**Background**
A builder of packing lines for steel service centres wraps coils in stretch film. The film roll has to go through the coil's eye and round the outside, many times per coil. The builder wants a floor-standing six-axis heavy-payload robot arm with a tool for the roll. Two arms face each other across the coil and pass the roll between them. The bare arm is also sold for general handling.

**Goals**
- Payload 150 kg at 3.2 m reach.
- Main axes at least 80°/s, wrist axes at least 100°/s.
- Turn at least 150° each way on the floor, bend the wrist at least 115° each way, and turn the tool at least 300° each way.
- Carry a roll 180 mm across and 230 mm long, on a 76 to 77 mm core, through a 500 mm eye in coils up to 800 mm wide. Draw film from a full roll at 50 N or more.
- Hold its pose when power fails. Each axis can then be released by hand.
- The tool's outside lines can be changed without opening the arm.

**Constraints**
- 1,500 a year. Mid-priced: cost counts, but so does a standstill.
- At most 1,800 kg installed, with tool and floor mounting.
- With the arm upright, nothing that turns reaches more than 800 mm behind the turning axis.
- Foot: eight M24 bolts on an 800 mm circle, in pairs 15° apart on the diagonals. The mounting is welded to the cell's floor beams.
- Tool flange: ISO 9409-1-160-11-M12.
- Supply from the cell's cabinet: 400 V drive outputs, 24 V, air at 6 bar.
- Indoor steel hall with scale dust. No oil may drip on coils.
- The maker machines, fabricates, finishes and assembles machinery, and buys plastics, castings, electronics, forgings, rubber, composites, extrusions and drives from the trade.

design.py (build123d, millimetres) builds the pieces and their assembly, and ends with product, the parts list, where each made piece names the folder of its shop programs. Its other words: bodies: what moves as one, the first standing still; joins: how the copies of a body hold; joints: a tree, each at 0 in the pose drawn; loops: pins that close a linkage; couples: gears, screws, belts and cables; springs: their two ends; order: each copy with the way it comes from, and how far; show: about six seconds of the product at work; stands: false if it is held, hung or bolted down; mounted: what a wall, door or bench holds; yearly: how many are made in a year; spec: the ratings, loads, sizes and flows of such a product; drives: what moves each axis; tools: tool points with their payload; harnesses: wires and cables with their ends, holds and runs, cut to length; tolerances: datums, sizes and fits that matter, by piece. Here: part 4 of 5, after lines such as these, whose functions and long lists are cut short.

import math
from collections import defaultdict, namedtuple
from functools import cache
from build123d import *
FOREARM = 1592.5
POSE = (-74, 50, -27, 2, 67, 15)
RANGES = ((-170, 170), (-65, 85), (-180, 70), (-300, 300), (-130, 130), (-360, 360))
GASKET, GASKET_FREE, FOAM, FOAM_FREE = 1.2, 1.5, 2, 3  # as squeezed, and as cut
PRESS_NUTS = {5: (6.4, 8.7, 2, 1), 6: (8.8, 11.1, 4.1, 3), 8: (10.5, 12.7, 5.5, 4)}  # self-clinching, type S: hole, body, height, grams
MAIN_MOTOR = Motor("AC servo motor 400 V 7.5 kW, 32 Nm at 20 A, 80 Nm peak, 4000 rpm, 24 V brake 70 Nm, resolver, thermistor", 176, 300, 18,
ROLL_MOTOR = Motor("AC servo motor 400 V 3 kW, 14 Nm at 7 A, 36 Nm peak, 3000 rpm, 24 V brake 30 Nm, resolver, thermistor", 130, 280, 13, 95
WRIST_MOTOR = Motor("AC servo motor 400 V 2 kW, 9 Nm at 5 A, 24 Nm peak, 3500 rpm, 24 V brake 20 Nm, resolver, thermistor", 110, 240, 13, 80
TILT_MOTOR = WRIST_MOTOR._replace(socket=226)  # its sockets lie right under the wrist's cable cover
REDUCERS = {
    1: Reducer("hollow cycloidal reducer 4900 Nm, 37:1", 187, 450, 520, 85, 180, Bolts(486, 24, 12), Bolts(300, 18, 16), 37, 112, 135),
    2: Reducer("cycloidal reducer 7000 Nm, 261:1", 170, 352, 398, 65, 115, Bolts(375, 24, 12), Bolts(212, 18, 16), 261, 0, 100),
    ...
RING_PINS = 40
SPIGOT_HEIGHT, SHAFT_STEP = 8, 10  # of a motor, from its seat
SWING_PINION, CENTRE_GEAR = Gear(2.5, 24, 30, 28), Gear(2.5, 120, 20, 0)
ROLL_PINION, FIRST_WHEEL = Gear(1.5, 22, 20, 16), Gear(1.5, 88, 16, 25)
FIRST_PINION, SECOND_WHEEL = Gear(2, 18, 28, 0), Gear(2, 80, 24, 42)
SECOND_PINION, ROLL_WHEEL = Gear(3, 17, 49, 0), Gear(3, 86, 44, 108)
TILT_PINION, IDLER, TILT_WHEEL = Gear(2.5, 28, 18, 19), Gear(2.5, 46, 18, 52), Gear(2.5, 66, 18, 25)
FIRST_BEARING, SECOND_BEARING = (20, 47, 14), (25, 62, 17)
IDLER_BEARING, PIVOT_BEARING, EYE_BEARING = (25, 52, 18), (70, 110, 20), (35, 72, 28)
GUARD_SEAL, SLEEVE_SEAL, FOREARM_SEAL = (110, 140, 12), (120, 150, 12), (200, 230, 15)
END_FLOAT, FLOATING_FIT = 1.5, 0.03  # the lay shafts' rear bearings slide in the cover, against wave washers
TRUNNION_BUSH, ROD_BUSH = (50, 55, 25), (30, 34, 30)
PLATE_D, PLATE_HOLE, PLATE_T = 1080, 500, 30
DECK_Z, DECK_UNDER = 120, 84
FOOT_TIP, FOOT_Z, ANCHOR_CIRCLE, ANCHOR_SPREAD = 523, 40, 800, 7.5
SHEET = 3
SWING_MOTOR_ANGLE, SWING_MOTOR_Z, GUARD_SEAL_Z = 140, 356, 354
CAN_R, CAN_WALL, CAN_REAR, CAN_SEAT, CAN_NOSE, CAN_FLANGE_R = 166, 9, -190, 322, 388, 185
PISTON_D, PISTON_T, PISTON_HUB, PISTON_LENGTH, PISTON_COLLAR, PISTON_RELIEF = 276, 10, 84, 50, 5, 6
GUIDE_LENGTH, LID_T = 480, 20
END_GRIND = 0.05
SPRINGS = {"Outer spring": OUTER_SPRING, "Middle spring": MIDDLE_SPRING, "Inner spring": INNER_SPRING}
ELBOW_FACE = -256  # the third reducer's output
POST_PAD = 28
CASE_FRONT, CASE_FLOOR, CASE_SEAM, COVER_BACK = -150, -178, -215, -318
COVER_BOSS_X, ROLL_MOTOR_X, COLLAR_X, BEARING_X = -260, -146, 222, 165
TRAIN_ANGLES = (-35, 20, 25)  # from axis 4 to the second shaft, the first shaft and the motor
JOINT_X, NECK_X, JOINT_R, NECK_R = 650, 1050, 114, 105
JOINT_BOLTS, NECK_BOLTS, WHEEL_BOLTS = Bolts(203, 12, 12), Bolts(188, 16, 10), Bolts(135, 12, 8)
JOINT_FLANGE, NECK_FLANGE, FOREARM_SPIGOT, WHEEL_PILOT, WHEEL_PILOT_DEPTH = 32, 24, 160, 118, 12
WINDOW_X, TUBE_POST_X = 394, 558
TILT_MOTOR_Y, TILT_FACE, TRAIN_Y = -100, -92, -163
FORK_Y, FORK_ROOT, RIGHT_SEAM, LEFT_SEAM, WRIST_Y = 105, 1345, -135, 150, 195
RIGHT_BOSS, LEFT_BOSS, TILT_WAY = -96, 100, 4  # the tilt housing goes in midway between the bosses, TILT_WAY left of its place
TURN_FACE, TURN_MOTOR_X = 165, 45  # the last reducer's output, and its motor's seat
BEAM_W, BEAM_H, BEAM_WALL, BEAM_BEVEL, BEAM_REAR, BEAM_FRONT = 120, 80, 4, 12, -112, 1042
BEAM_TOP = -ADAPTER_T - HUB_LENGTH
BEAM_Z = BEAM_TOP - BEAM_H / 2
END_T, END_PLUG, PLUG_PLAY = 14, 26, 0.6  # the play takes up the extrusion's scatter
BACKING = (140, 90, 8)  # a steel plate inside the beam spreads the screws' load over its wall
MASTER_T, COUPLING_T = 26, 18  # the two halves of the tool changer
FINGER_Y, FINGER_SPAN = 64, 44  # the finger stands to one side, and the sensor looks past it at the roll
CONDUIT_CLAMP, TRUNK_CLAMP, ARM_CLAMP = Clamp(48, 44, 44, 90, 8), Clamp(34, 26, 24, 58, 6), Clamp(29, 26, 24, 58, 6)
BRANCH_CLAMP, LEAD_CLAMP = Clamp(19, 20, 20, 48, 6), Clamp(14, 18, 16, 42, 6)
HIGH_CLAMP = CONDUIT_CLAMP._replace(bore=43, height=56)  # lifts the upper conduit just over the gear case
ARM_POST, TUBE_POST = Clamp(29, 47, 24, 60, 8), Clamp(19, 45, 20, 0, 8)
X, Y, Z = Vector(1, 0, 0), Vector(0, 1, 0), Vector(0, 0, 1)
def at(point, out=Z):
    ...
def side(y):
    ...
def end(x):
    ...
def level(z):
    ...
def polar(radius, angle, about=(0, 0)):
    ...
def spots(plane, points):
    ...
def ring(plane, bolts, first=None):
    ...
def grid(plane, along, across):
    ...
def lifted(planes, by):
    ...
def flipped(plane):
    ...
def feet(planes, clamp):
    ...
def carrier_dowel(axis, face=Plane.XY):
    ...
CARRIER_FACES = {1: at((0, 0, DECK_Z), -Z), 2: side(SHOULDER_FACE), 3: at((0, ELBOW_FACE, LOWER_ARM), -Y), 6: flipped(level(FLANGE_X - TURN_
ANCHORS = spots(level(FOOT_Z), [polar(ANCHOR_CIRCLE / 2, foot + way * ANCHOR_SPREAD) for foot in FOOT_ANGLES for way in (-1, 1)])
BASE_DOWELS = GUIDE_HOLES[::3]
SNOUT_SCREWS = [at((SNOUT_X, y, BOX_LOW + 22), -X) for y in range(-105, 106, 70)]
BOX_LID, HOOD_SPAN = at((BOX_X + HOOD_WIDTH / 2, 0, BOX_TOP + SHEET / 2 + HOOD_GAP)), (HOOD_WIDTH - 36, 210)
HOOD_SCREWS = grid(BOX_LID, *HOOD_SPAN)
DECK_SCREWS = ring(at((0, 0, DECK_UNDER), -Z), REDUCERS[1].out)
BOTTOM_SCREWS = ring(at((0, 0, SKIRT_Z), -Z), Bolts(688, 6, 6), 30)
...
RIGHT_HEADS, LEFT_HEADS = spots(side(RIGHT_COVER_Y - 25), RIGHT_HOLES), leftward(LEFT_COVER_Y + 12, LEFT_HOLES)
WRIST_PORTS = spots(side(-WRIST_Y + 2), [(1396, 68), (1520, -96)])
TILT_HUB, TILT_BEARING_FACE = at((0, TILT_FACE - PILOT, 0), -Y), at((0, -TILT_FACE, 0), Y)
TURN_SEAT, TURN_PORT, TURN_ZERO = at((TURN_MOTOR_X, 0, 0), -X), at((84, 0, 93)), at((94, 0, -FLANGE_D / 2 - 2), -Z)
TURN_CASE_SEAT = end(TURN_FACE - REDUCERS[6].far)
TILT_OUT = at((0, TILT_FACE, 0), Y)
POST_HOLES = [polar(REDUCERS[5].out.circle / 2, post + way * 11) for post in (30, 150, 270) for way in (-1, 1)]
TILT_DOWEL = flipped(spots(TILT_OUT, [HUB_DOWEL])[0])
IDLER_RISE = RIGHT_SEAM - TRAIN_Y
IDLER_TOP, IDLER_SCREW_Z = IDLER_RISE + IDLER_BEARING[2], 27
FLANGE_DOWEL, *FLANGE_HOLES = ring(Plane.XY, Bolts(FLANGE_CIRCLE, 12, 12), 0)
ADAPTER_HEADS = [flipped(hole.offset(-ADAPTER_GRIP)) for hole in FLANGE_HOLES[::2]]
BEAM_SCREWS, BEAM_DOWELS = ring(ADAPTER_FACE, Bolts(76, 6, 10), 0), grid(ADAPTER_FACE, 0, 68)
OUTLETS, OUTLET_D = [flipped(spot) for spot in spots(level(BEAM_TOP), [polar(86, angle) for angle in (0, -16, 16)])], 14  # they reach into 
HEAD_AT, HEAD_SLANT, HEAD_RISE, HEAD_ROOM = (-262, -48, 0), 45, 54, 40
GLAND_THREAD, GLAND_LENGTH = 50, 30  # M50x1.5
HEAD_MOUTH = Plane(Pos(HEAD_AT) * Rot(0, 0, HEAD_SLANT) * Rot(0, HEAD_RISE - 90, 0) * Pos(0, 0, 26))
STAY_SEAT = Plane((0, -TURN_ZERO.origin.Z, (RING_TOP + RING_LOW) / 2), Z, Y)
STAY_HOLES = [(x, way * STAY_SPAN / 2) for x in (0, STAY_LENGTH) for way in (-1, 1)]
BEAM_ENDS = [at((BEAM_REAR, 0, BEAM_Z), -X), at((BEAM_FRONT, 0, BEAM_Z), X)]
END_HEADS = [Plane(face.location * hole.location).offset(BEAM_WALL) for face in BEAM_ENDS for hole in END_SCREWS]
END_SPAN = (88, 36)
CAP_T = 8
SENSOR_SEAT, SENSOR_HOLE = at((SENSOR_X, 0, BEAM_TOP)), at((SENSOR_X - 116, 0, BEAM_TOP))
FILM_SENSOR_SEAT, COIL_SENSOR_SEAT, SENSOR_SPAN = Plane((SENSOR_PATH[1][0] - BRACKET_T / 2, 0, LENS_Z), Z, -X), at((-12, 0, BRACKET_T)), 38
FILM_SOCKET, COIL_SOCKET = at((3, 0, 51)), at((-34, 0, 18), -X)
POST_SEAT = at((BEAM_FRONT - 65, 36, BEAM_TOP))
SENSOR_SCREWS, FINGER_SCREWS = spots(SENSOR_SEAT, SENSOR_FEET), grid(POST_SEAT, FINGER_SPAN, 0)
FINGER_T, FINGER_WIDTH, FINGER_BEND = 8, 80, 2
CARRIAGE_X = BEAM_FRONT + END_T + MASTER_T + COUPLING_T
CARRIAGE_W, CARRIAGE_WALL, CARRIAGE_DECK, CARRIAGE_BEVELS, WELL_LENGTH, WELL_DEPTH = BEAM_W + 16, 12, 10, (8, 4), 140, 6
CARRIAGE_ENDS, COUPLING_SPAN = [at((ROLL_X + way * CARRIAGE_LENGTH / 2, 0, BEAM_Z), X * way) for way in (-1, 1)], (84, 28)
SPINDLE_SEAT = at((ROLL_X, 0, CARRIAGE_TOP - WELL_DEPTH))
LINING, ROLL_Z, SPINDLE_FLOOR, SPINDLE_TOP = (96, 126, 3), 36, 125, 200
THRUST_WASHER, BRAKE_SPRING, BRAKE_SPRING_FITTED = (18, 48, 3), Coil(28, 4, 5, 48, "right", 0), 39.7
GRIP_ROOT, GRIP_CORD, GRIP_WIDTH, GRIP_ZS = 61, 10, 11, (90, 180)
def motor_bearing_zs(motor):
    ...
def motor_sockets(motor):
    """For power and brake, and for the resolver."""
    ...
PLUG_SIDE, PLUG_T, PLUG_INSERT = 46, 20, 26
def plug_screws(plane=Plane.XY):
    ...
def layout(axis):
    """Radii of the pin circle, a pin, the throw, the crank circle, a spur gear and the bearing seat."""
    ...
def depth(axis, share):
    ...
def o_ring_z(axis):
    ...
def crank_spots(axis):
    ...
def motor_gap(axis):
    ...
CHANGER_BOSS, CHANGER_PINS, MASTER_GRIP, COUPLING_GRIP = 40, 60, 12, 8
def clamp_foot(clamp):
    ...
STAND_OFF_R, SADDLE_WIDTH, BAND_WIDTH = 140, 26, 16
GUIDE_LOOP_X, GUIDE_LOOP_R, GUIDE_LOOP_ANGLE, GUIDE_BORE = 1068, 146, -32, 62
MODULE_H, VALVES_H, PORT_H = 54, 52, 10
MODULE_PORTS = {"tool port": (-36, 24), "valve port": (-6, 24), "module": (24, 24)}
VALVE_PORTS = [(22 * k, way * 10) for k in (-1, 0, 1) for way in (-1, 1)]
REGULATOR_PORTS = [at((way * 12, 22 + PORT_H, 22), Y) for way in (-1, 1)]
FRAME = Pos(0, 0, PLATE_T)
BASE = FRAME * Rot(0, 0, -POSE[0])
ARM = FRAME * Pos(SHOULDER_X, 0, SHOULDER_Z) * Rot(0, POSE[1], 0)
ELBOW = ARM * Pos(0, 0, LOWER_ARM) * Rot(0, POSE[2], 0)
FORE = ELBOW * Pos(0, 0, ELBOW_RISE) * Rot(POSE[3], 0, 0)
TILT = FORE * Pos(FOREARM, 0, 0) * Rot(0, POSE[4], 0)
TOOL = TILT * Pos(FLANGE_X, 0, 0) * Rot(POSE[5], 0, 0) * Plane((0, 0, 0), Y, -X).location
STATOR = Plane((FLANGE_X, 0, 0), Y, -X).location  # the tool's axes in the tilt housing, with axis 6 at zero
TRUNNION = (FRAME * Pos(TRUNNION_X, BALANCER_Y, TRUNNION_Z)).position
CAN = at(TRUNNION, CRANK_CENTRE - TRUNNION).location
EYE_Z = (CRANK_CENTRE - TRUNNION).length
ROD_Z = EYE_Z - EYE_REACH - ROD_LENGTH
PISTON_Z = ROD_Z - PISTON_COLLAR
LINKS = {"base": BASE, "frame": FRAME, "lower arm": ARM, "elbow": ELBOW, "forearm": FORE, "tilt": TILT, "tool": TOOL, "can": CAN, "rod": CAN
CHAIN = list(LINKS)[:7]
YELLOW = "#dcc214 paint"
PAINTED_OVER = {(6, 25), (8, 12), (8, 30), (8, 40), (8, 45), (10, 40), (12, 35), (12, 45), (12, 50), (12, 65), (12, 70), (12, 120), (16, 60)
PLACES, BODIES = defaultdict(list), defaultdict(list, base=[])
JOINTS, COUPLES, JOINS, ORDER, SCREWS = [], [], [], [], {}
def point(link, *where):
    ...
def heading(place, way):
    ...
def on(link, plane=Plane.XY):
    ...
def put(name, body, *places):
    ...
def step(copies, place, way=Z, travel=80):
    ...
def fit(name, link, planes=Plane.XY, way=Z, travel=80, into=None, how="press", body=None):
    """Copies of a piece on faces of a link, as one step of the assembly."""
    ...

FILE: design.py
def screws(size, length, link, planes, grip=0):
    SCREWS[name := f"Screw M{size}x{length}"] = {"bought": f"ISO4762 M{size}x{length}", "finish": YELLOW if (size, length) in PAINTED_OVER else "blackened steel"}
    return fit(name, link, lifted(planes, grip), travel=length + 2)


def by_quarters(fitting, link, planes, centre):
    """A ring of fasteners under an overhang: each quarter comes in from its side."""
    steps, count = [], len(planes) // 4
    for first in range(0, len(planes), count):
        quarter = planes[first:first + count]
        each, outward = fitting(quarter), ((quarter[0].origin + quarter[-1].origin) / 2 - centre).normalized()
        steps.append({**each, "path": [list(Vector(each["from"]) * each["travel"]), list(heading(LINKS[link], outward * 300))]})
    return steps


def strapped(name, place, tube):
    holder = fit(name, "forearm", place)
    return [holder, {"put": fit(f"{name} band", "forearm", place, into=tube, how="clamp")["put"], "in_place": "threaded"}]


def clamped(name, clamp, link, seats, length):
    return [fit(name, link, seats, travel=20), screws(clamp.size, length, link, feet(seats, clamp), clamp_foot(clamp))]


def dampers(link, seats):
    return [each for seat in seats for each in (fit("Damper", link, seat, travel=20), screws(8, 20, link, [seat], 8))]


def group(name, *steps):
    ORDER.append({"group": name, "steps": list(steps)})
    return [f"@{name}"]


def with_nuts(name, link, seat, cuts, way=Z, travel=80):
    """A sheet piece, once a nut is clinched in behind each of its drilled holes."""
    sheet, sizes = fit(name, link, seat, way, travel), {hole: size for size, (hole, *_) in PRESS_NUTS.items()}
    nuts = [fit(f"Press nut M{sizes[cut.d]}", link, seat.location * flipped(hole).offset(cut.depth - 1).location, travel=8, into=f"{name}-1") for cut in cuts for hole in cut.planes]
    return {**sheet, "put": group(name.lower(), sheet, *nuts)}


def hinge(name, parent, place):
    JOINTS.append({"name": name, "type": "hinge", "on": parent, "moves": name, "at": list(place.position), "axis": list(heading(place, Z))})


def couple(follower, driver, ratio, between, **more):
    COUPLES.append({"follows": follower, "drive": driver, "ratio": ratio, "between": between, **more})


def bearing(name, place, outer, inner, way=Z):
    """Both rings in one step; outer and inner are the body and the copy that each is pressed to."""
    rings = put(f"{name} outer ring", outer[0], place) + put(f"{name} inner ring", inner[0], place)
    JOINS.extend([copy, seat[1], "press"] for copy, seat in zip(rings, (outer, inner)) if seat[1])
    return step(rings, place, way)


def meshing(angle, driver, follower, towards):
    """The angle at which the follower, lying in that direction, meshes with a driver at this angle."""
    return towards + 180 + 180 / follower.teeth + (towards - angle) * driver.teeth / follower.teeth


AXES = {1: Z, 2: Y, 3: Y, 4: X, 5: Y, 6: -Z}
for number, (low, high) in enumerate(RANGES, 1):
    JOINTS.append({"name": f"axis {number}", "type": "hinge", "on": CHAIN[number - 1], "moves": CHAIN[number], "at": point(CHAIN[number], 0, 0, 0),
                   "axis": list(heading(LINKS[CHAIN[number]], AXES[number])), "range": [low - POSE[number - 1], high - POSE[number - 1]]})
JOINTS += [{"name": "trunnions", "type": "hinge", "on": "frame", "moves": "can", "at": list(TRUNNION), "axis": [0, 1, 0]},
           {"name": "balancer rod", "type": "slide", "on": "can", "moves": "rod", "at": point("can", 0, 0, CAN_NOSE), "axis": list(heading(CAN, Z))},
           {"name": "hand-over", "type": "slide", "on": "tool", "moves": "carriage", "at": point("tool", CARRIAGE_X - COUPLING_T, 0, BEAM_Z), "axis": list(heading(TOOL, X)),
            "range": [0, 40], "comes_out": True, "holds_by": ["Changer master-1", "Changer plate-1"]},
           {"name": "unwind", "type": "hinge", "on": "carriage", "moves": "spindle", "at": point("tool", *SPINDLE_SEAT.offset(ROLL_Z).origin), "axis": list(heading(TOOL, Z)),
            "holds_by": ["Brake lining-1", "Roll spindle-1"]}]

MOTOR_KINDS = {"Main motor": MAIN_MOTOR, "Roll motor": ROLL_MOTOR, "Wrist motor": WRIST_MOTOR}
MOTORS = {1: ("Main motor", "frame", SWING_SEAT), 2: ("Main motor", "frame", SHOULDER_SEAT), 3: ("Main motor", "elbow", ELBOW_SEAT),
          4: ("Roll motor", "elbow", ROLL_SEAT), 5: ("Wrist motor", "forearm", TILT_SEAT), 6: ("Wrist motor", "tilt", TURN_SEAT)}
MOTOR_COPIES = {}


def motor_unit(axis, rotor_place=None):
    kind, link, seat = MOTORS[axis]
    place = on(link, flipped(seat))
    parts = {part: put(f"{'Tilt motor' if axis == 5 else kind} {part}", link, place)[0] for part in ("case", "cap")}
    parts |= {part: put(f"{kind} {part}", link, place)[0] for part in ("stator", "brake", "resolver")}
    parts["rotor"], = put(f"{kind} rotor", f"rotor {axis}", rotor_place or place)
    MOTOR_COPIES[axis] = parts
    hinge(f"rotor {axis}", link, place)
    bearings = put(f"{kind} bearing", link, *(place * Pos(0, 0, z) for z in motor_bearing_zs(MOTOR_KINDS[kind])))
    return [*parts.values(), *bearings, *put(f"{kind} O-ring", link, place * Pos(0, 0, 4))]


def mount_motor(axis, pinion=None, gear=None, rotor_place=None):
    """The pinion, or the input gear that comes loose with the reducer, is fitted hot at the bench, and goes in with the motor.
    A small one grows too little to slide home, so it is pressed: the motor's cap is off meanwhile, and an anvil bears on the rear end of the shaft."""
    kind, link, seat = MOTORS[axis]
    motor, copies = MOTOR_KINDS[kind], motor_unit(axis, rotor_place)
    wheel = put(pinion, f"rotor {axis}", rotor_place * Pos(0, 0, SHAFT_STEP + GEAR_HUBS[gear][1])) if pinion else [f"Reducer {axis} input gear-1"]
    caps = [] if motor is MAIN_MOTOR else [MOTOR_COPIES[axis]["cap"]]
    copies = group(f"motor {axis}", {"put": [copy for copy in copies if copy not in caps]}, step(wheel, on(link, seat), -Z), *(step([cap], on(link, seat)) for cap in caps))
    JOINS.append([*wheel, MOTOR_COPIES[axis]["rotor"], "press"])
    return [step(copies, on(link, seat), travel=340), screws(motor.bolts.size, 35 if motor is MAIN_MOTOR else 25, link, ring(seat, motor.bolts), motor.flange)]


def reducer_unit(axis, case_link, case_face, carrier_link, carrier_face):
    """The reducer's parts, with the joints of its cranks, discs and input gear."""
    name, joint, lay = f"Reducer {axis}", f"axis {axis}", layout(axis)
    case, carrier = on(case_link, case_face), on(carrier_link, carrier_face)
    way = round(heading(case, Z).dot(heading(LINKS[CHAIN[axis]], AXES[axis]))) * (1 if case_link == CHAIN[axis] else -1)
    mark = heading(carrier.inverse() * case, X)
    phase = RING_PINS * math.degrees(math.atan2(mark.Y, mark.X))
    copies = put(f"{name} case", case_link, case) + put(f"{name} carrier", carrier_link, carrier)
    output = copies[case_link != CHAIN[axis]]
    copies += put(f"{name} main bearing", case_link, *(case * Pos(0, 0, depth(axis, share)) for share in (0.32, 0.79)))
    copies += put(f"{name} seal", case_link, case * Pos(0, 0, -5.5) * Rot(180, 0, 0)) + put(f"{name} O-ring", case_link, case * Pos(0, 0, o_ring_z(axis)))
    if axis == 5:  # its screws pass through the oil room
        copies += put(f"{name} face O-ring", carrier_link, carrier * Pos(0, 0, -0.75))
    for letter, spot in zip("abc", crank_spots(axis)):
        copies += put(f"{name} crankshaft", body := f"crank {axis}{letter}", carrier * spot.location * Rot(0, 0, phase))
        hinge(body, carrier_link, carrier * spot.offset(depth(axis, 0.5)).location)
        couple(body, f"disc {axis}a", -1, [copies[-1], f"{name} disc-1"], unit=True)
    for letter, share, flip in (("a", 0.4, 0), ("b", 0.56, 180)):
        place = carrier * Pos(*polar(lay.throw, phase + flip), depth(axis, share))
        copies += put(f"{name} disc", body := f"disc {axis}{letter}", place * Rot(0, flip, 0))
        hinge(body, f"crank {axis}a", place * crank_spots(axis)[0].location)
        couple(body, joint, -way * RING_PINS, [copies[-1], output], unit=True)
    if axis in (1, 5):
        copies += put(f"{name} input gear", body := f"input {axis}", case)
        hinge(body, case_link, case * Pos(0, 0, depth(axis, 0.8)))
    else:
        copies += put(f"{name} input gear", body := f"rotor {axis}", on(case_link, flipped(MOTORS[axis][2]).offset(motor_gap(axis) + REDUCERS[axis].length)))
    couple(body, f"crank {axis}a", -REDUCERS[axis].ratio / RING_PINS, [copies[-1], f"{name} crankshaft-1"], unit=True)
    return copies if axis in (1, 5) else copies[:-1]


def square_to(hole, locator, sunk_by=12):
    """A diamond pin's place: its lands stand square to the line from the spigot or round dowel."""
    return Plane(hole.offset(-sunk_by).origin, hole.z_dir.cross(hole.origin - locator.origin), hole.z_dir)


def carrier_pin(axis, link, into):
    """It is pressed into the link at the bench, and slips into the carrier."""
    return fit("Diamond pin 8", link, square_to(flipped(carrier_dowel(axis, CARRIER_FACES[axis])), CARRIER_FACES[axis]), travel=20, into=into)


def case_screws(axis, length, link, seat):
    unit = REDUCERS[axis]
    return screws(unit.case.size, length, link, ring(seat, unit.case), unit.far - unit.near)


# ---- Groups that are built aside

frame_group = group(
    "frame", fit("Frame", "frame"), fit("Guard seal", "frame", flipped(level(GUARD_SEAL_Z)), -Z, into="Frame-1"),
    step(reducer_unit(1, "frame", CARRIER_FACES[1], "base", CARRIER_FACES[1]), FRAME, -Z), case_screws(1, 120, "frame", FRAME_UNDER),
    fit("Stop pin", "frame", STOP_SEAT), screws(8, 40, "frame", [STOP_SCREW]),
    with_nuts("Clamp shelf", "frame", SHELF_SEAT, SHELF_CUTS, -X, 40), screws(6, 16, "frame", SHELF_SCREWS, BRACKET_T), *clamped("Trunk clamp", TRUNK_CLAMP, "frame", [FRAME_CLAMP], 20))
foot_group = group(
    "foot", fit("Base", "base"), carrier_pin(1, "base", "Base-1"), fit("Cable guard", "base", level(DECK_Z)), fit("Guard O-ring", "base", level(DECK_Z - 1), travel=250),
    fit("Drain O-ring", "base", DRAIN_WAY.offset(-1)), step(frame_group, FRAME, travel=260), screws(16, 60, "base", DECK_SCREWS),
    *clamped("Trunk clamp", TRUNK_CLAMP, "base", [BASE_CLAMP], 20))
arm_group = group("lower arm", fit("Lower arm", "lower arm"), *(carrier_pin(axis, "lower arm", "Lower arm-1") for axis in (2, 3)))

rod_group = group(
    "rod", fit("Piston rod", "rod", level(ROD_Z)), *(fit("Rod bush", "rod", level(ROD_Z + z), -Z, into="Piston rod-1") for z in (ROD_BUSH[2], 0)),
    fit("Piston", "rod", level(PISTON_Z), -Z), fit("Dowel 8x24", "rod", Pos(0, 0, PISTON_Z) * PISTON_PIN.offset(-24).location, travel=30, into="Piston-1"))
lid_group = group("lid", fit("Balancer lid", "can", CAN_MOUTH), fit("Guide bar", "can", level(CAN_REAR - 8)), screws(12, 30, "can", [CAN_MOUTH], BAR_GRIP),
                  fit("Lid cap", "can", CAN_MOUTH.offset(LID_BOSS)), screws(8, 12, "can", ring(CAN_MOUTH, CAP_BOLTS), LID_BOSS + SHEET))
eye_group = group(
    "eye", fit("Rod eye", "rod", level(EYE_Z)),
    bearing("Eye bearing", on("rod", at((0, EYE_BEARING[2] / 2, EYE_Z), -Y)), ("rod", "Rod eye-1"), ("lower arm", None)),
    *(fit("Eye spacer", "lower arm", EAR.offset(0.05 - EAR_T - z), way) for z, way in ((EAR_GAP, -Z), ((EAR_GAP - EYE_BEARING[2]) / 2, Z))))

balancer_group = group(
    "balancer", fit("Balancer can", "can"), fit("Guide ring", "can", level(CAN_NOSE)), screws(6, 16, "can", ring(level(CAN_NOSE), RING_BOLTS), 6),
    *(fit("Trunnion bush", "can", flipped(boss), -Z, into="Balancer can-1") for boss in CAN_BOSSES),
    *(fit(name, "can", level(PISTON_Z + PISTON_T + coil.step - END_GRIND), -Z, 520) for name, coil in SPRINGS.items()),
    step(rod_group, CAN, -Z, 720), step(lid_group, CAN, -Z, 500), screws(12, 35, "can", ring(CAN_MOUTH, LID_BOLTS), LID_T - 2), step(eye_group, CAN),
    fit("Dowel 8x24", "rod", Pos(0, 0, EYE_Z) * EYE_PIN.offset(-25).location, travel=30, into="Rod eye-1"))

SECOND_ANGLE = meshing(POSE[3], ROLL_WHEEL, SECOND_PINION, TRAIN_ANGLES[0])
FIRST_ANGLE = meshing(SECOND_ANGLE, SECOND_WHEEL, FIRST_PINION, TRAIN_ANGLES[1])
ROLL_ROTOR = on("elbow", at((ROLL_MOTOR_X, *ROLL_MOTOR_AT), X)) * Rot(0, 0, meshing(FIRST_ANGLE, FIRST_WHEEL, ROLL_PINION, TRAIN_ANGLES[2])) * Rot(180, 0, 0)


def lay_shaft_steps(name, centre, angle, wheel, wheel_x):
    body, shaft, place = f"{name.lower()} shaft", f"{name} shaft-1", on("elbow", at((0, *centre), X)) * Rot(0, 0, angle)
    hinge(body, "elbow", place * Pos(0, 0, CASE_FLOOR))
    key = place * key_seat(wheel, wheel_x).location
    JOINS.append([f"{name} wheel-1", shaft, "press"])
    return [{"put": put(f"{name} shaft", body, place)}, step(put(f"{name} key", body, key), key),
            step(put(f"{name} wheel", body, place * Pos(0, 0, wheel_x)), place, Z if wheel is FIRST_WHEEL else -Z),
            bearing(f"{name} bearing", place * Pos(0, 0, CASE_FLOOR), ("elbow", "Elbow housing-1" if wheel is FIRST_WHEEL else None), (body, shaft)),
            bearing(f"{name} bearing", place * Pos(0, 0, COVER_BOSS_X) * Rot(180, 0, 0), ("elbow", None), (body, shaft))]


def eccentric(x, out, seat):
    return fit("Eccentric ring", "elbow", Plane((x, *ECCENTRIC_AT), (0, *polar(1, TRAIN_ANGLES[1])), out), into=seat)


*first_steps, last_bearing = lay_shaft_steps("First", FIRST_AT, FIRST_ANGLE, FIRST_WHEEL, FIRST_WHEEL_X)
first_group = group("first shaft", *first_steps)
*second_steps, floor_bearing, cover_bearing = lay_shaft_steps("Second", SECOND_AT, SECOND_ANGLE, SECOND_WHEEL, SECOND_WHEEL_X)
floor_outer, floor_inner = floor_bearing["put"]  # a roller bearing comes apart: its inner ring is pressed on at the bench
second_group = group("second shaft", *second_steps, cover_bearing, floor_bearing | {"put": [floor_inner]})
roll_wheel_group = group("roll wheel", fit("Roll wheel", "forearm", Plane.YZ), fit("Roll wheel O-ring", "forearm", end(WHEEL_RING_X)))
gear_cover_group = group("gear cover", fit("Gear cover", "elbow"), eccentric(COVER_BOSS_X - SECOND_BEARING[2] - END_FLOAT, X, "Gear cover-1"),
                         fit("Sleeve seal", "elbow", ROLL_AXIS.offset(SLEEVE_SEAL_X - SLEEVE_SEAL[2]), into="Gear cover-1"))
ELBOW_OUT = at((0, ELBOW_FACE, 0), -Y)
elbow_group = group(
    "elbow", fit("Elbow housing", "elbow"), eccentric(CASE_FLOOR + SECOND_BEARING[2], -X, "Elbow housing-1"),
    bearing("Front bearing", on("elbow", flipped(ROLL_AXIS.offset(SHAFT_SHOULDER))), ("elbow", "Elbow housing-1"), ("forearm", "Forearm shaft-1"), -Z),
    fit("Forearm seal", "elbow", flipped(ROLL_AXIS.offset(COLLAR_X)), -Z, into="Elbow housing-1"), fit("Forearm shaft", "forearm", way=X, travel=420),
    bearing("Rear bearing", on("elbow", ROLL_AXIS.offset(CASE_FLOOR)), ("elbow", "Elbow housing-1"), ("forearm", "Forearm shaft-1"), -Z),
    step([floor_outer], ELBOW, -X), fit("Preload shim", "forearm", end(SHIM_X), -Z),
    fit("Diamond pin 8", "forearm", [square_to(hole, SHAFT_END) for hole in SHAFT_DOWELS], into="Forearm shaft-1"),
    step(roll_wheel_group, FORE, -X), screws(8, 50, "forearm", ring(at((ROLL_WHEEL_X + WHEEL_SINK, 0, 0), -X), WHEEL_BOLTS)),
    step(first_group, ELBOW, -X), step(second_group, ELBOW, -X, 160), last_bearing,
    fit("Dowel 8x24", "elbow", rearward(CASE_SEAM + 13, CASE_DOWELS[:1]), into="Elbow housing-1"),
    fit("Diamond pin 8", "elbow", square_to(*rearward(CASE_SEAM, CASE_DOWELS[::-1]), 13), into="Elbow housing-1"),
    *(fit(f"{name} wave washer", "elbow", rearward(COVER_BOSS_X - sizes[2], [centre])) for name, (centre, sizes) in zip(("First", "Second"), LAY_SHAFTS)),
    step(gear_cover_group, ELBOW, -X, 120), screws(8, 45, "elbow", rearward(COVER_SEAM - COVER_GRIP, CASE_HOLES)),
    fit("Cable guide", "elbow", GUIDE_SEAT, travel=170), screws(5, 12, "elbow", ring(GUIDE_SEAT, GUIDE_BOLTS), LINER_WALL), fit("Oil plug", "elbow", COVER_PORTS, travel=20),
    fit("Oil plug", "elbow", ELBOW_PORTS, travel=14), screws(8, 12, "elbow", [DRUM_EAR]),
    step(reducer_unit(3, "elbow", ELBOW_OUT, "lower arm", CARRIER_FACES[3]), ELBOW, -Y, 130), case_screws(3, 65, "elbow", DRUM),
    *(each for seat in ELBOW_CLAMPS for each in clamped("Arm clamp", ARM_CLAMP, "elbow", [seat], 20)), *clamped("Branch clamp", BRANCH_CLAMP, "elbow", [CASE_CLAMP], 20),
    *mount_motor(3), *mount_motor(4, "Roll pinion", ROLL_PINION, ROLL_ROTOR))
couple("second shaft", "axis 4", -ROLL_WHEEL.teeth / SECOND_PINION.teeth, ["Second shaft-1", "Roll wheel-1"])
couple("first shaft", "second shaft", -SECOND_WHEEL.teeth / FIRST_PINION.teeth, ["First shaft-1", "Second wheel-1"])
couple("rotor 4", "first shaft", FIRST_WHEEL.teeth / ROLL_PINION.teeth, ["Roll pinion-1", "First wheel-1"])

FLANGE_FACE = flipped(Plane.XY)
flange_group = group("flange", fit("Tool flange", "tool", FLANGE_FACE), carrier_pin(6, "tool", "Tool flange-1"))
tilt_group = group(
    "tilt", fit("Tilt housing", "tilt"),
    bearing("Pivot bearing", on("tilt", flipped(TILT_BEARING_FACE)), ("tilt", "Tilt housing-1"), ("forearm", None), -Z),
    step(reducer_unit(6, "tilt", end(TURN_FACE), "tool", CARRIER_FACES[6]), TILT, X), case_screws(6, 30, "tilt", TURN_CASE_SEAT), *mount_motor(6),
    fit("Oil plug", "tilt", TURN_PORT, travel=20), step(flange_group, TOOL, -Z), screws(10, 30, "tool", ring(FLANGE_FACE, REDUCERS[6].out), -19))

IDLER_ANGLES = [meshing(second := meshing(0, TILT_WHEEL, IDLER, 180), IDLER, IDLER, 180), second]
TILT_ROTOR = on("forearm", at(TILT_SEAT.origin, -Y)) * Rot(0, 0, meshing(IDLER_ANGLES[0], IDLER, TILT_PINION, 180))


def idler_steps(k):
    body, seat = f"idler {k}", on("forearm", IDLER_SEATS[k - 1])
    place = seat * Pos(0, 0, IDLER_RISE) * Rot(0, 0, IDLER_ANGLES[k - 1])
    hinge(body, "forearm", place)
    built = group(body, {"put": put("Idler", body, place)}, bearing("Idler bearing", place, (body, f"Idler-{k}"), ("forearm", None), -Z),
                  step(put("Idler circlip", body, place * Pos(0, 0, -2.05)), place, -Z), step(put("Idler pin", "forearm", seat), seat), step(put("Idler spacer", "forearm", seat), seat, -Z))
    return [step(built, seat), screws(10, 50, "forearm", [IDLER_SEATS[k - 1]], IDLER_SCREW_Z)]


wrist_group = group(
    "wrist", fit("Wrist housing", "forearm"), *mount_motor(5, "Tilt pinion", TILT_PINION, TILT_ROTOR),
    {**step(tilt_group, FORE, X, 320), "path": [list(heading(FORE, way)) for way in (Y * TILT_WAY, X * 320)]},
    fit("Wrist pivot", "forearm", PIVOT_SEAT), screws(6, 16, "forearm", ring(PIVOT_SEAT, PIVOT_BOLTS), 6),
    fit("Diamond pin 12", "tilt", square_to(TILT_DOWEL, Plane.XZ), into="Tilt housing-1"),
    step(reducer_unit(5, "forearm", Pos(FOREARM, 0, 0) * TILT_OUT.location, "tilt", TILT_OUT), FORE, -Y), case_screws(5, 25, "forearm", TILT_CASE_SEAT),
    screws(REDUCERS[5].out.size, 75, "tilt", [flipped(hole) for hole in spots(TILT_OUT, POST_HOLES)], -depth(5, 0.8)),
    fit("Tilt wheel", "forearm", at((FOREARM, TRAIN_Y, 0), -Y), into="Reducer 5 input gear-1", body="input 5"), *idler_steps(1), *idler_steps(2),
    fit("Wrist gear gasket", "forearm", side(RIGHT_SEAM)), fit("Wrist gear cover", "forearm", way=-Y), screws(8, 40, "forearm", RIGHT_HEADS),
    fit("Oil plug", "forearm", WRIST_PORTS, travel=20), *clamped("Lead clamp", LEAD_CLAMP, "forearm", [WRIST_CLAMP], 20))
couple("idler 2", "input 5", TILT_WHEEL.teeth / IDLER.teeth, ["Idler-2", "Tilt wheel-1"])
couple("idler 1", "idler 2", -1, ["Idler-1", "Idler-2"])
couple("rotor 5", "idler 1", -IDLER.teeth / TILT_PINION.teeth, ["Tilt pinion-1", "Idler-1"])

COVER = HATCH.offset(FOAM)
MEASURING_PLACE = flipped(spots(COVER.offset(-STANDOFF), [MEASURING_BOARD[:2]])[0])
BRAKE_PLACE = spots(COVER.offset(-STANDOFF - BOARD_T), [BRAKE_BOARD[:2]])[0]
BATTERY_PLACE = spots(COVER, [BATTERY_AT])[0]
GUARD_PLACE = spots(COVER.offset(SHEET), [BRAKE_BOARD[:2]])[0]
BOARD_HOLES = board_holes(MEASURING_BOARD, COVER) + board_holes(BRAKE_BOARD, COVER)
board_group = group(
    "boards", fit("Board cover", "frame", COVER),
    fit("Button boot", "frame", spots(BRAKE_PLACE.offset(STANDOFF + BOARD_T), BUTTONS), travel=12, into="Board cover-1", how="snap"),
    fit("Button guard", "frame", GUARD_PLACE), screws(4, 12, "frame", spots(GUARD_PLACE, GUARD_SCREWS), GUARD_T),
    fit("Standoff", "frame", [flipped(hole) for hole in BOARD_HOLES]), fit("Battery", "frame", flipped(BATTERY_PLACE)),
    screws(3, 8, "frame", BOARD_HOLES + grid(BATTERY_PLACE, BATTERY_SPAN, 0), SHEET),
    fit("Measuring board", "frame", MEASURING_PLACE), fit("Brake board", "frame", BRAKE_PLACE, -Z),
    screws(3, 6, "frame", [flipped(hole) for hole in BOARD_HOLES], STANDOFF + BOARD_T))


def plugged(face, heads):
    return [fit("Beam end", "tool", face), screws(6, 16, "tool", heads[:2]), screws(6, 16, "tool", heads[2:])]


FILM_SENSOR, COIL_SENSOR = (Plane(SENSOR_SEAT.location * seat.location) for seat in (FILM_SENSOR_SEAT, COIL_SENSOR_SEAT))
beam_group = group(
    "beam", fit("Beam", "tool"), *plugged(BEAM_ENDS[1], END_HEADS[4:]),
    fit("Rivet nut", "tool", SENSOR_SCREWS + FINGER_SCREWS, travel=20, into="Beam-1", how="crimp"), fit("Grommet", "tool", SENSOR_HOLE, travel=12, into="Beam-1", how="snap"),
    fit("Sensor bracket", "tool", SENSOR_SEAT), screws(8, 25, "tool", SENSOR_SCREWS, BRACKET_T),
    fit("Film sensor", "tool", FILM_SENSOR), screws(4, 12, "tool", grid(flipped(FILM_SENSOR), SENSOR_SPAN, 0), BRACKET_T),
    fit("Coil sensor", "tool", COIL_SENSOR), screws(4, 12, "tool", grid(COIL_SENSOR, SENSOR_SPAN, 0), 7.5),
    fit("Film finger", "tool", at((POST_SEAT.origin.X, FINGER_Y, BEAM_TOP))), screws(8, 25, "tool", FINGER_SCREWS, FINGER_T))
BRAKE_SEAT = SPINDLE_SEAT.offset(SPINDLE_FLOOR + THRUST_WASHER[2])
spindle_group = group(
    "spindle", fit("Roll spindle", "spindle", SPINDLE_SEAT),
    *(fit("Rod bush", "spindle", SPINDLE_SEAT.offset(z), way, 130, "Roll spindle-1") for z, way in ((6, -Z), (SPINDLE_FLOOR - 35, Z))),
    *(fit("Grip ring", "spindle", SPINDLE_SEAT.offset(z), travel=130) for z in GRIP_ZS))
carriage_group = group(
    "carriage", fit("Roll carriage", "carriage"),
    *(each for face in CARRIAGE_ENDS for each in (fit("Changer plate", "carriage", face), screws(8, 20, "carriage", grid(face, *COUPLING_SPAN), COUPLING_GRIP))),
    fit("Spindle axle", "carriage", SPINDLE_SEAT), screws(12, 35, "carriage", [flipped(SPINDLE_SEAT)], CARRIAGE_DECK),
    fit("Brake lining", "carriage", SPINDLE_SEAT, travel=200, into="Roll carriage-1", how="glue"), step(spindle_group, TOOL, travel=200),
    fit("Thrust washer", "carriage", SPINDLE_SEAT.offset(SPINDLE_FLOOR)), fit("Brake spring", "carriage", BRAKE_SEAT), fit("Brake nut", "carriage", BRAKE_SEAT.offset(BRAKE_SPRING_FITTED)))


# ---- Final assembly: on a stand that leaves the base open from below, then on the floor plate

SWING_ROTOR = FRAME * Pos(SWING_SEAT.origin) * Rot(0, 0, meshing(0, CENTRE_GEAR, SWING_PINION, SWING_MOTOR_ANGLE)) * Rot(180, 0, 0)
POST_FEET = [flipped(seat.offset(-POST_PAD)) for seat in POST_SEATS]
POST_WAYS = [((-53, 66, 0), (0, 0, -300), (0, -200, 0)), ((-25, 28, 0), (0, 0, 215), (0, -150, 0))]
SHELF_SEATS = [Plane(BRACKET_SEAT.location * seat.location) for seat in (SHELF_CONDUIT, SHELF_TRUNK)]
FRONT_CLAMP, REAR_CLAMP, JUNCTION, VALVES, REGULATOR, TOP_EARTH, *TOP_UNIONS = (
    Plane(TOP_SEAT.location * seat.location) for seat in (*TOP_CLAMPS, JUNCTION_SEAT, VALVE_SEAT, REGULATOR_SEAT, PANEL_EARTH, *UNIONS))
STAY, GLAND = (Plane(STATOR * seat.location) for seat in (STAY_SEAT, HEAD_MOUTH))
HOOD = BOX_LID.rotated((0, 0, 90))
MASTER_SEAT = BEAM_ENDS[1].offset(END_T)
SOCKETS = {axis: [Plane(flipped(seat).location * socket.location) for socket in motor_sockets(TILT_MOTOR if axis == 5 else MOTOR_KINDS[kind])] for axis, (kind, _, seat) in MOTORS.items()}
robot_group = group(
    "robot", {"put": foot_group},
    fit("Leak plug", "base", BASE_PORT, travel=20), fit("Oil plug", "base", DRAIN_PORT, travel=20),
    with_nuts("Connector box", "base", Plane.XY, BOX_CUTS, -X), screws(6, 12, "base", SNOUT_SCREWS, SHEET),
    fit("Power inlet", "base", POWER_INLET), screws(5, 12, "base", POWER_SCREWS, 4),
    fit("Air inlet", "base", AIR_INLET), fit("Air inlet nut", "base", flipped(AIR_INLET).offset(SHEET), travel=25),
    fit("Signal inlet", "base", [SIGNAL_INLET, TOOL_INLET]), fit("Signal inlet nut", "base", [flipped(inlet).offset(SHEET) for inlet in (SIGNAL_INLET, TOOL_INLET)], travel=25),
    *(fit("Earth screw", "base", stud, travel=20) for stud in (BASE_EARTH, EARTH_STUD)),
    fit("Oil plug", "frame", FRAME_PORTS[0], travel=20), fit("Oil plug", "frame", FRAME_PORTS[1:], travel=20),
    with_nuts("Frame bracket", "frame", BRACKET_SEAT, BRACKET_CUTS, travel=30), screws(8, 16, "frame", grid(BRACKET_SEAT, 0, 70), BRACKET_T),
    *clamped("Arm clamp", ARM_CLAMP, "frame", SHELF_SEATS[1:], 20), *clamped("Conduit clamp", CONDUIT_CLAMP, "frame", SHELF_SEATS[:1], 20),
    *mount_motor(1, "Swing pinion", SWING_PINION, SWING_ROTOR),
    step(reducer_unit(2, "frame", CHEEK.offset(REDUCERS[2].far), "lower arm", CARRIER_FACES[2]), FRAME, -Y, 200), case_screws(2, 70, "frame", CHEEK), *mount_motor(2),
    *dampers("frame", SHOULDER_DAMPERS), step(arm_group, ARM, -Y, 250), screws(16, 60, "lower arm", ring(SHOULDER_CUP, REDUCERS[2].out)),
    *dampers("lower arm", ELBOW_DAMPERS),
    step(balancer_group, CAN, -X, 300),
    *(each for lug in LUGS for each in (fit("Trunnion pin", "frame", lug, travel=90), screws(8, 20, "frame", ring(lug, TRUNNION_BOLTS), 4))),
    fit("Crank pin", "lower arm", EAR, travel=100), screws(6, 16, "lower arm", ring(EAR, CRANK_BOLTS), 6),
    step(elbow_group, ELBOW, Y, 120), screws(12, 45, "lower arm", ring(ELBOW_CUP, REDUCERS[3].out)),
    fit("Diamond pin 8", "forearm", square_to(JOINT_DOWEL, SHAFT_FRONT), into="Forearm shaft-1"), fit("Extension", "forearm", way=X),
    *by_quarters(lambda holes: screws(12, 50, "forearm", holes), "forearm", JOINT_SCREWS, X * (JOINT_X - JOINT_FLANGE)),
    fit("Diamond pin 8", "forearm", square_to(NECK_DOWEL, SHAFT_FRONT), into="Extension-1"), step(wrist_group, FORE, X),
    *by_quarters(lambda holes: screws(10, 40, "forearm", holes), "forearm", NECK_SCREWS, X * (NECK_X - NECK_FLANGE)),
    *clamped("Conduit clamp", CONDUIT_CLAMP, "lower arm", CLAMP_SEATS, 25),
    with_nuts("Top bracket", "elbow", TOP_SEAT, TOP_BRACKET_CUTS), screws(8, 16, "elbow", SKIRT_SCREWS, BRACKET_T), screws(8, 16, "elbow", TOP_SCREWS, BRACKET_T),
    fit("Air union", "elbow", TOP_UNIONS, travel=30), fit("Air inlet nut", "elbow", [flipped(union).offset(BRACKET_T) for union in TOP_UNIONS], travel=25),
    *clamped("Conduit clamp", CONDUIT_CLAMP, "elbow", [FRONT_CLAMP], 20), *clamped("High clamp", HIGH_CLAMP, "elbow", [REAR_CLAMP], 20), fit("Earth screw", "elbow", TOP_EARTH, travel=20),
    *(each for name, seat, span in (("Junction box", JUNCTION, JUNCTION_SPAN), ("Valve terminal", VALVES, VALVE_SPAN), ("Air regulator", REGULATOR, REGULATOR_SPAN))
      for each in (fit(name, "elbow", seat), screws(6, 20, "elbow", grid(seat, span, 0), 8))),
    fit("Conduit outlet", "forearm", Rot(180, 0, 0), -Y), screws(5, 12, "forearm", OUTLET_SCREWS),
    fit("Stand-off", "forearm", STAND_OFF), *(screws(6, 20, "forearm", [hole], STAND_OFF_FOOT) for hole in STAND_OFF_SCREWS),

    *strapped("Guide loop", Pos(GUIDE_LOOP_X, 0, 0) * Rot(GUIDE_LOOP_ANGLE, 0, 0), "Wrist housing-1"),
    # The harness is drawn in with its posts clamped on it, and these are screwed from outside
    fit("Hatch gasket", "frame", HATCH),
    *({**fit("Arm post", "lower arm", foot), "path": [list(heading(ARM, way)) for way in ways]} for foot, ways in zip(POST_FEET, POST_WAYS)),
    screws(8, 40, "lower arm", feet(POST_SEATS, ARM_POST)),
    {**fit("Tube post", "forearm", flipped(TUBE_POST_SEAT.offset(-20))), "path": [list(heading(FORE, way)) for way in (Y * 20, X * (WINDOW_X - TUBE_POST_X), -Y * 130)]},
    screws(8, 30, "forearm", [TUBE_POST_SEAT]),
    *(each for axis in (1, 2, 3) for link, socket in [(MOTORS[axis][1], SOCKETS[axis][0])]
      for each in (fit("Motor plug", link, socket, travel=20), screws(5, 20, link, plug_screws(socket), PLUG_T / 2))),
    fit("Cable entry", "frame", CABLE_ENTRY, travel=150), screws(5, 20, "frame", grid(CABLE_ENTRY, *ENTRY_SPAN), 10),
    step(board_group, on("frame", HATCH)), screws(6, 16, "frame", spots(COVER, HATCH_HOLES), SHEET),
    fit("Wrist cable gasket", "forearm", side(LEFT_COVER_Y), -Z), fit("Wrist cable cover", "forearm", way=Y), screws(6, 25, "forearm", LEFT_HEADS),
    step(group("hood", fit("Box hood", "base", HOOD), fit("Hood seal", "base", HOOD, Y, 240, "Box hood-1", "glue")), BASE, -X, 240), screws(5, 16, "base", HOOD_SCREWS, SHEET),
    fit("Bottom cover", "base", way=-Z), screws(6, 12, "base", BOTTOM_SCREWS, SHEET))
FINAL = [
    {"put": put("Floor plate", "base", BASE)},
    *(fit(name, "base", hole.offset(2 - PLATE_T), into="Floor plate-1") for name, hole in zip(("Dowel 16x60", "Diamond pin 16"), BASE_DOWELS)), step(robot_group, FRAME),
    *by_quarters(lambda holes: fit("Anchor washer", "base", holes), "base", ANCHORS, Z * FOOT_Z),
    *by_quarters(lambda holes: fit("Anchor bolt", "base", lifted(holes, 4)), "base", ANCHORS, Z * FOOT_Z),
    fit("Diamond pin 12", "tool", square_to(flipped(FLANGE_DOWEL), Plane.XY, 14), into="Tool flange-1"), fit("Tool adapter", "tool", way=-Z), screws(12, 20, "tool", ADAPTER_HEADS),
    step(put("Feed-through stator", "tilt", on("tilt", STATOR)) + put("Feed-through rotor", "tool", TOOL), TOOL, -Z),
    fit("Torque stay", "tilt", STAY, travel=20), screws(6, 16, "tilt", spots(STAY, STAY_HOLES), BRACKET_T), fit("Conduit gland", "tilt", GLAND),
    fit("Dowel 8x24", "tool", BEAM_DOWELS[0].offset(-14), into="Tool adapter-1"), fit("Diamond pin 8", "tool", square_to(*BEAM_DOWELS[::-1], 14), into="Tool adapter-1"),
    step(beam_group, TOOL, -Z),
    {**fit("Backing plate", "tool", way=-X), "path": [list(heading(TOOL, way)) for way in (-Z * 10, -X * 240)]}, screws(10, 30, "tool", BEAM_SCREWS, BEAM_WALL + BACKING[2]),
    *plugged(BEAM_ENDS[0], END_HEADS[:4]), fit("Beam cap", "tool", BEAM_ENDS[0].offset(END_T)), screws(8, 20, "tool", grid(BEAM_ENDS[0], *END_SPAN), END_T + CAP_T),
    fit("Oval cover", "forearm", way=-Y), screws(5, 12, "forearm", OVAL_SCREWS),
    fit("Changer master", "tool", MASTER_SEAT), screws(8, 25, "tool", grid(MASTER_SEAT, *END_SPAN), MASTER_GRIP), step(carriage_group, TOOL, X),
    fit("Film roll", "spindle", SPINDLE_SEAT.offset(ROLL_Z), travel=200, into="Roll spindle-1", how="rests")]
couple("rotor 1", "input 1", -CENTRE_GEAR.teeth / SWING_PINION.teeth, ["Swing pinion-1", "Reducer 1 input gear-1"])


# ---- Wiring
# The cabinet is left out: its rails end at the inlets of the base. Every cable is screened; the motor cables' screens are clamped in the plugs' shells.
#   400 V from the six-axis drive: power inlet to each motor. Axes 1 to 3, on screened single cores: 20 A, 50 A peak, on 70 A contacts; 4: 7 A, 16 A peak; 5 and 6: 5 A, 13 A peak.
#   Earth: from the inlet's frame to a bare face of the base and on to the connector box; each motor's earth core has a leading contact.
#   24 V 5 A for the brakes: through both contactors of the stop circuit and the power inlet to the brake board, which fuses and switches each coil (0.7 A).
#     A stop cuts the drives and this supply, and drops RELEASE; CHECK reports a failed switch before the next start.
#     The release buttons work only while a key switch on the cabinet gives the supply, with the drives off.
#   24 V 0.3 A and RS-485: signal inlet to the measuring board, which reads resolvers and thermistors; its battery keeps the turn counts for a year without mains.
#   24 V 1 A, a bus and air at 6 bar for the tool: to the I/O module on the elbow, which works three valves and reads the changer's lock and the beam's two sensors.
#     One valve works the tool changer; the other two lead to self-closing unions on the upright plate, for a gripper.

BRAKE_OHMS = 34
BRAKE_SUPPLY, MEASURING_BUS = ("SAFE_24V", "GND", "RELEASE", "CHECK"), ("+24V", "GND", "BUS_A", "BUS_B", "SCREEN")
RESOLVER_PLUGS = {"J2": (18, 1, 2), "J3": (20, 3, 4), "J4": (22, 5, 6)}  # poles, axes; no plug of the boards fits another's socket
PHASES = {"Main motor": (6, 20), "Roll motor": (1, 7), "Wrist motor": (0.75, 5)}  # mm2, amps
CORE_COLOURS = ("brown", "blue", "white", "green", "yellow", "grey", "pink", "red", "black")
WIRES = []  # single wires of the arm harness


def resolver_nets(axis):
    return f"EXCITE_{'AB'[axis > 3]}", "RETURN", f"SIN{axis}", "GND", f"COS{axis}", "GND", f"HOT{axis}", "GND", "SCREEN"


def wire_end(copy, kind, place, **more):
    return {"on": copy, "by": kind, "at": list(place.position), "out": list(heading(place, Z)), **more}


def inlet_plug(copy, kind, face, **more):
    return wire_end(copy, kind, on("base", flipped(face).offset(20)), drawn=copy, keyed=f"coding {copy[-1]}", **more)


def motor_ends(axis):
    (power, resolver), link, copy = SOCKETS[axis], MOTORS[axis][1], MOTOR_COPIES[axis]["case" if axis == 6 else "cap"]
    if axis <= 3:
        plug = wire_end(copy, "heavy-duty 6", on(link, power.offset(PLUG_T)), drawn=f"Motor plug-{axis}", amps=70, mm2=6)
    else:
        plug = wire_end(copy, "M17 6", on(link, power), amps=16)
    return {f"motor {axis}": plug | {"keyed": f"coding {axis}"}, f"resolver {axis}": wire_end(copy, "M12 12", on(link, resolver), keyed=f"coding {axis}")}


def module_end(name, kind, **more):
    return {name: wire_end("Junction box-1", kind, on("elbow", JUNCTION) * Pos(*MODULE_PORTS[name], MODULE_H + PORT_H), **more)}


def valve_end(port, kind="fitting"):
    return wire_end("Valve terminal-1", kind, on("elbow", VALVES) * Pos(*port, VALVES_H + PORT_H))


def regulator_end(number):
    return wire_end("Air regulator-1", "fitting", on("elbow", REGULATOR) * REGULATOR_PORTS[number].location)


def hold(name, number, height):
    place = PLACES[name][number - 1] * Pos(0, 0, height)
    return {"by": f"{name}-{number}", "at": list(place.position), "along": list(heading(place, X))}


def breakout(link, where, along):
    return {"at": point(link, *where), "along": list(heading(LINKS[link], Vector(along).normalized())), "body": link}


def led(link, *places):
    return [point(link, *place) for place in places]


def through(name, height):
    return [list((PLACES[name][0] * Pos(x, 0, height)).position) for x in (-SADDLE_WIDTH, SADDLE_WIDTH)]


def sleeved(*via):
    return {"via": list(via), "cover": "sleeve"}


def wrapped(*via):
    return {"via": list(via), "cover": "spiral"}


def braided(*via):
    return {"via": list(via), "cover": "grey braid"}


def conduit(*via, bore=36):
    return {"via": list(via), "cover": f"conduit {bore}"}


def jacket_end(size, plug, cores):
    """Where a cable is stripped short of its plug, its cores go on as wires."""
    if (strip := f"{plug} cores") not in ENDS:
        return plug
    WIRES.extend([net, f"{strip}.{pin}", f"{plug}.{pin}", f"{size} mm2 PTFE 600 V {colour}", amps] for net, _, pin, colour, amps in cores)
    return strip


def cable(size, start, finish, nets, first=1, last=1, amps=0.1):
    cores = [[net, str(first + k), str(last + k), CORE_COLOURS[k], amps * (net != "SCREEN")] for k, net in enumerate(nets)]
    return {"kind": f"{len(nets)}x{size} screened robot cable, twisted pairs", "from": start, "to": jacket_end(size, finish, cores), "cores": cores}


def power_cable(size, start, finish, cores):
    return {"kind": f"{len(cores)}x{size} screened PTFE robot cable 600 V", "from": start, "to": jacket_end(size, finish, cores), "cores": [[net, str(a), str(b), *more] for net, a, b, *more in cores]}


def hose(d, bore, start, finish):
    return {"kind": f"black PU hose {d}x{bore}", "d": d, "from": start, "to": finish}


ENDS = {
    "power": inlet_plug("Power inlet-1", "heavy-duty 28", POWER_INLET, amps=70, mm2=6),
    "signal": inlet_plug("Signal inlet-1", "M23 12", SIGNAL_INLET), "tool": inlet_plug("Signal inlet-2", "M23 12", TOOL_INLET),
    "air": wire_end("Air inlet-1", "fitting", on("base", flipped(AIR_INLET).offset(20))),
    "bus": {"board": "Measuring board-1", "ref": "J1"}, **{ref: {"board": "Measuring board-1", "ref": ref} for ref in RESOLVER_PLUGS},
    "brake supply": {"board": "Brake board-1", "ref": "J1"}, "brakes": {"board": "Brake board-1", "ref": "J2"},
    **module_end("module", "M12 4", keyed="male"), "module air": regulator_end(0),
    **{f"{name} cores": {"by": "strip", **breakout("forearm", WRIST_CLAMP.origin + (39.5, LEAD_CLAMP.height, z), X)} for name, z in (("motor 6", 3), ("resolver 6", -4))},
    **{name: plug for axis in MOTORS for name, plug in motor_ends(axis).items()}}
HOLDS = {
    **{name: hold("Trunk clamp", number, TRUNK_CLAMP.height) for number, name in enumerate(("frame", "base"), 1)},
    **{name: hold("Arm clamp", number, ARM_CLAMP.height) for number, name in enumerate(("elbow right", "elbow left", "shelf"), 1)},
    **{name: hold("Conduit clamp", number, CONDUIT_CLAMP.height) for number, name in enumerate(("conduit start", "arm low", "arm high", "top front"), 1)},
    "shoulder": hold("Arm post", 1, ARM_POST.height), "elbow": hold("Arm post", 2, ARM_POST.height), "gear case": hold("Branch clamp", 1, BRANCH_CLAMP.height),
    "tube": hold("Tube post", 1, TUBE_POST.height), "wrist": hold("Lead clamp", 1, LEAD_CLAMP.height),
    "entry": {"by": "Cable entry-1", "at": point("frame", *CABLE_ENTRY.offset(5).origin), "along": [0, 1, 0]},
    "inlets": breakout("base", (-450, 0, 88), X), "pedestal": breakout("frame", (195, -45, 488), Y),
    "motors 1 2": breakout("frame", (45, 150, 505), (-1, 1, 0)), "motors 3 4": breakout("elbow", (176, 172, 150), -Z),
    "motors 5 6": breakout("forearm", (1000, -15, 0), X)}
RUNS = [
    ["power", 159, "inlets"], ["signal", 205, "inlets"], ["tool", 205, "inlets"], ["air", 220, "inlets"], sleeved("inlets", 230, "base"),
    sleeved("base", 795, *led("base", (-100, 0, 48), (-15, 0, 95), (0, 0, 220), (0, 0, 360)), *led("frame", (-16, 8, 500), (0, 18, 578)), "frame"),
    sleeved("frame", 248, *led("frame", (150, 28, 585), (188, 10, 520)), "pedestal"), ["pedestal", 195, "entry"],
    ["entry", 190, "bus"], ["entry", 180, "J2"], ["entry", 165, "J3"], ["entry", 160, "J4"], ["entry", 170, "brake supply"], ["entry", 165, "brakes"],
    sleeved("pedestal", 260, *led("frame", (165, 45, 482), (95, 105, 495)), "motors 1 2"),
    sleeved("motors 1 2", 435, *led("frame", (15, 240, 505), (25, 320, 565)), "motor 1"), ["motors 1 2", 305, *led("frame", (20, 230, 520), (25, 290, 575)), "resolver 1"],
    sleeved("motors 1 2", 505, *led("frame", (35, 270, 545), (70, 350, 700)), "motor 2"), ["motors 1 2", 430, *led("frame", (45, 260, 550), (75, 340, 680)), "resolver 2"],
    sleeved("pedestal", 275, *led("frame", (150, -140, 475), (105, -215, 465)), "shelf"),
    wrapped("shelf", 790, *led("lower arm", (80, -390, -200), (50, -340, 20), (50, -285, 140)), "shoulder"), sleeved("shoulder", 795, "elbow"),
    wrapped("elbow", 740, *led("lower arm", (22, -360, 1212), (0, -380, 1385), (0, -340, 1530)), "elbow right"),
    sleeved("elbow right", 395, *led("elbow", (172, 0, 350), (172, 120, 312)), "elbow left"), sleeved("elbow left", 66, "motors 3 4"),
    sleeved("motors 3 4", 205, "motor 3"), ["motors 3 4", 190, *led("elbow", (200, 180, 40)), "resolver 3"],
    ["motors 3 4", 305, *led("elbow", (175, 225, 35), (135, 275, -10)), "motor 4"], ["motors 3 4", 285, *led("elbow", (175, 225, 45), (135, 275, 5)), "resolver 4"],
    sleeved("motors 3 4", 480, *led("elbow", (140, 225, 60), (40, 245, 5), (-90, 235, -18)), "gear case"),
    sleeved("gear case", 1490, *led("elbow", (-310, 200, -10), (-420, 110, 80), (-400, 5, 165), (-320, -15, 175)), *led("forearm", (0, -22, -20)), "tube"),
    sleeved("tube", 460, "motors 5 6"),
    ["motors 5 6", 585, *led("forearm", (1120, 40, -45), (1240, 125, -74), (1340, 165, -75), (1415, 150, -40)), "motor 5"],
    ["motors 5 6", 565, *led("forearm", (1120, 30, -50), (1240, 110, -80), (1330, 150, -78), (1395, 140, -35)), "resolver 5"],
    sleeved("motors 5 6", 460, *led("forearm", (1120, 40, 45), (1230, 115, 80)), "wrist"),
    # Over axis 5 the cores run without their jackets, in copper braid that carries the screens on
    ["wrist", 40, "motor 6 cores"], braided("motor 6 cores", 325, *led("forearm", (1490, 160, 75), (1575, 174, 70), (1600, 176, 18)), "motor 6"),
    ["wrist", 40, "resolver 6 cores"], braided("resolver 6 cores", 320, *led("forearm", (1490, 150, 58), (1570, 162, 58), (1604, 164, 18)), "resolver 6"),
    ["pedestal", 202, "conduit start"],
    conduit("conduit start", 925, *led("lower arm", (165, -400, -150), (125, -430, 35), (83, -440, 205)), "arm low"), conduit("arm low", 503, "arm high"),
    conduit("arm high", 1200, *led("lower arm", (20, -480, 1200), (-100, -480, 1420), (-135, -420, 1610)), *led("elbow", (40, -230, 372)), "top front"),
    ["top front", 280, *led("elbow", (62, 58, 440), (20, 25, 500)), "module"], ["top front", 270, *led("elbow", (85, 62, 440), (128, 80, 505)), "module air"]]
CABLES = [cable(0.25, "signal", "bus", MEASURING_BUS, amps=0.3), cable(0.5, "tool", "module", ("TOOL_24V", "MODULE_A", "TOOL_0V", "MODULE_B"), amps=0.4), hose(6, 4, "air", "module air"),
          power_cable(0.75, "power", "brake supply", [(net, 25 + k, 1 + k, CORE_COLOURS[k], 4.2 if k < 2 else 0.1) for k, net in enumerate(BRAKE_SUPPLY)])]
for axis, (kind, _, _) in MOTORS.items():
    (size, amps), motor, first = PHASES[kind], f"motor {axis}", 4 * axis - 4
    phases = [(f"{phase}{axis}", first + pin, pin, colour, amps) for pin, (phase, colour) in enumerate((("U", "black"), ("V", "brown"), ("W", "grey")), 1)]
    if kind == "Main motor":  # single cores bear twice the twist of a four-core cable of this size
        CABLES += [power_cable(size, "power", motor, [phase]) for phase in phases]
        WIRES.append(["PE", f"power.{first + 4}", f"{motor}.4", f"{size} mm2 PTFE green-yellow"])
    else:
        CABLES.append(power_cable(size, "power", motor, [*phases, ("PE", first + 4, 4, "green-yellow", 0)]))
    CABLES.append(power_cable(0.5, "brakes", motor, [(f"FEED{axis}", axis + 6, 5, "red", 0.7), (f"BRAKE{axis}", axis, 6, "white", 0.7)]))
for ref, (_, *axes) in RESOLVER_PLUGS.items():
    CABLES += [cable(0.14, ref, f"resolver {axis}", resolver_nets(axis), first=9 * k + 1, amps=0.04) for k, axis in enumerate(axes)]

EARTH_ENDS = {
    "inlet": wire_end("Power inlet-1", "ferrule", on("base", flipped(POWER_INLET)) * Pos(36, 30, 20)),
    "base": {"on": "Earth screw-1", "by": "ring M6", "at": point("base", *BASE_EARTH.origin), "out": [0, 0, -1], "row": list(heading(BASE, -X))},
    "box": {"on": "Earth screw-2", "by": "ring M6", "at": point("base", *EARTH_STUD.origin), "out": list(heading(BASE, -X)), "row": [0, 0, 1]}}
EARTH_RUNS = [["inlet", 230, "base"], ["base", 310, *led("base", (-480, 90, 130), (-560, 100, 70)), "box"]]

# The upper conduit wears fastest, and comes off at both ends
TOOL_NETS = ("TOOL_24V", "SENSOR_OUT", "TOOL_0V", "SENSOR_LINK", "COIL_SEEN", "LOCKED")
TOOL_ENDS = {**module_end("tool port", "M12 8", keyed="female"), "lock valve": valve_end(VALVE_PORTS[0]), "free valve": valve_end(VALVE_PORTS[1]),
             **{name: wire_end("Feed-through stator-1", kind, on("tilt", GLAND) * Pos(u, v, -HEAD_ROOM), row=list(heading(on("tilt", GLAND), Y)), pitch=2.5)
                for name, kind, u, v in (("rings", "spring", 0, 0), ("lock", "fitting", -11, 0), ("free", "fitting", 11, 0))}}
TOOL_HOLDS = {"top rear": hold("High clamp", 1, HIGH_CLAMP.height), "stand-off": hold("Stand-off", 1, STAND_OFF_R),
              "gland": {"by": "Conduit gland-1", "at": point("tilt", *GLAND.offset(GLAND_LENGTH / 2).origin), "along": list(heading(on("tilt", GLAND), Z))}}
TOOL_RUNS = [
    ["tool port", 260, *led("elbow", (-55, 5, 495), (-30, 55, 440)), "top rear"],
    ["lock valve", 175, *led("elbow", (-5, 88, 440)), "top rear"], ["free valve", 220, *led("elbow", (0, 100, 465)), "top rear"],
    # Up to the stand-off the conduit only twists with axis 4; beyond it, it slides in the guide loop and bends with axis 5
    conduit("top rear", 1420, *led("elbow", (-235, 80, 395), (-345, 80, 370), (-420, 45, 280), (-350, 0, 195)), *led("forearm", (0, 14, 8), (270, 14, 0), (400, 82, 0)), "stand-off", bore=32),
    conduit("stand-off", 1490, *led("forearm", (670, 146, 10), (860, 120, 75)), *through("Guide loop", GUIDE_LOOP_R),
            *led("forearm", (1200, 40, 160), (1370, -70, 190), (1520, -200, 150)), *led("tilt", GLAND.offset(130).origin), "gland", bore=32),
    ["gland", 53, "rings"], ["gland", 58, "lock"], ["gland", 58, "free"]]
TOOL_CABLES = [cable(0.25, "tool port", "rings", TOOL_NETS), hose(4, 2.5, "lock valve", "lock"), hose(4, 2.5, "free valve", "free")]


def outlet_end(number, kind):
    """Connected first, and fed through the beam's holes as this is raised."""
    return wire_end("Feed-through rotor-1", kind, on("tool", OUTLETS[number].offset(2 * BEAM_WALL)), after="Feed-through rotor-1")


def changer_end(number, kind):
    return wire_end("Changer master-1", kind, on("tool", flipped(MASTER_SEAT)) * Pos(*polar(11, 270 - 120 * number)))


def jumper(name, after, start, finish, length, way, **lines):
    """One hose or cable between two units."""
    return {"name": name, "after": after, "ends": {"a": start, "b": finish}, "runs": [["a", length, *way, "b"]], **lines}


THIN_HOSE = [hose(4, 2.5, "a", "b")]
SENSOR_ENDS = {"rotor": outlet_end(0, "lead"), "lock sensor": changer_end(0, "M8 3"),
               "film sensor": wire_end("Film sensor-1", "M8 4", on("tool", FILM_SENSOR) * FILM_SOCKET.location),
               "coil sensor": wire_end("Coil sensor-1", "M8 3", on("tool", COIL_SENSOR) * COIL_SOCKET.location)}
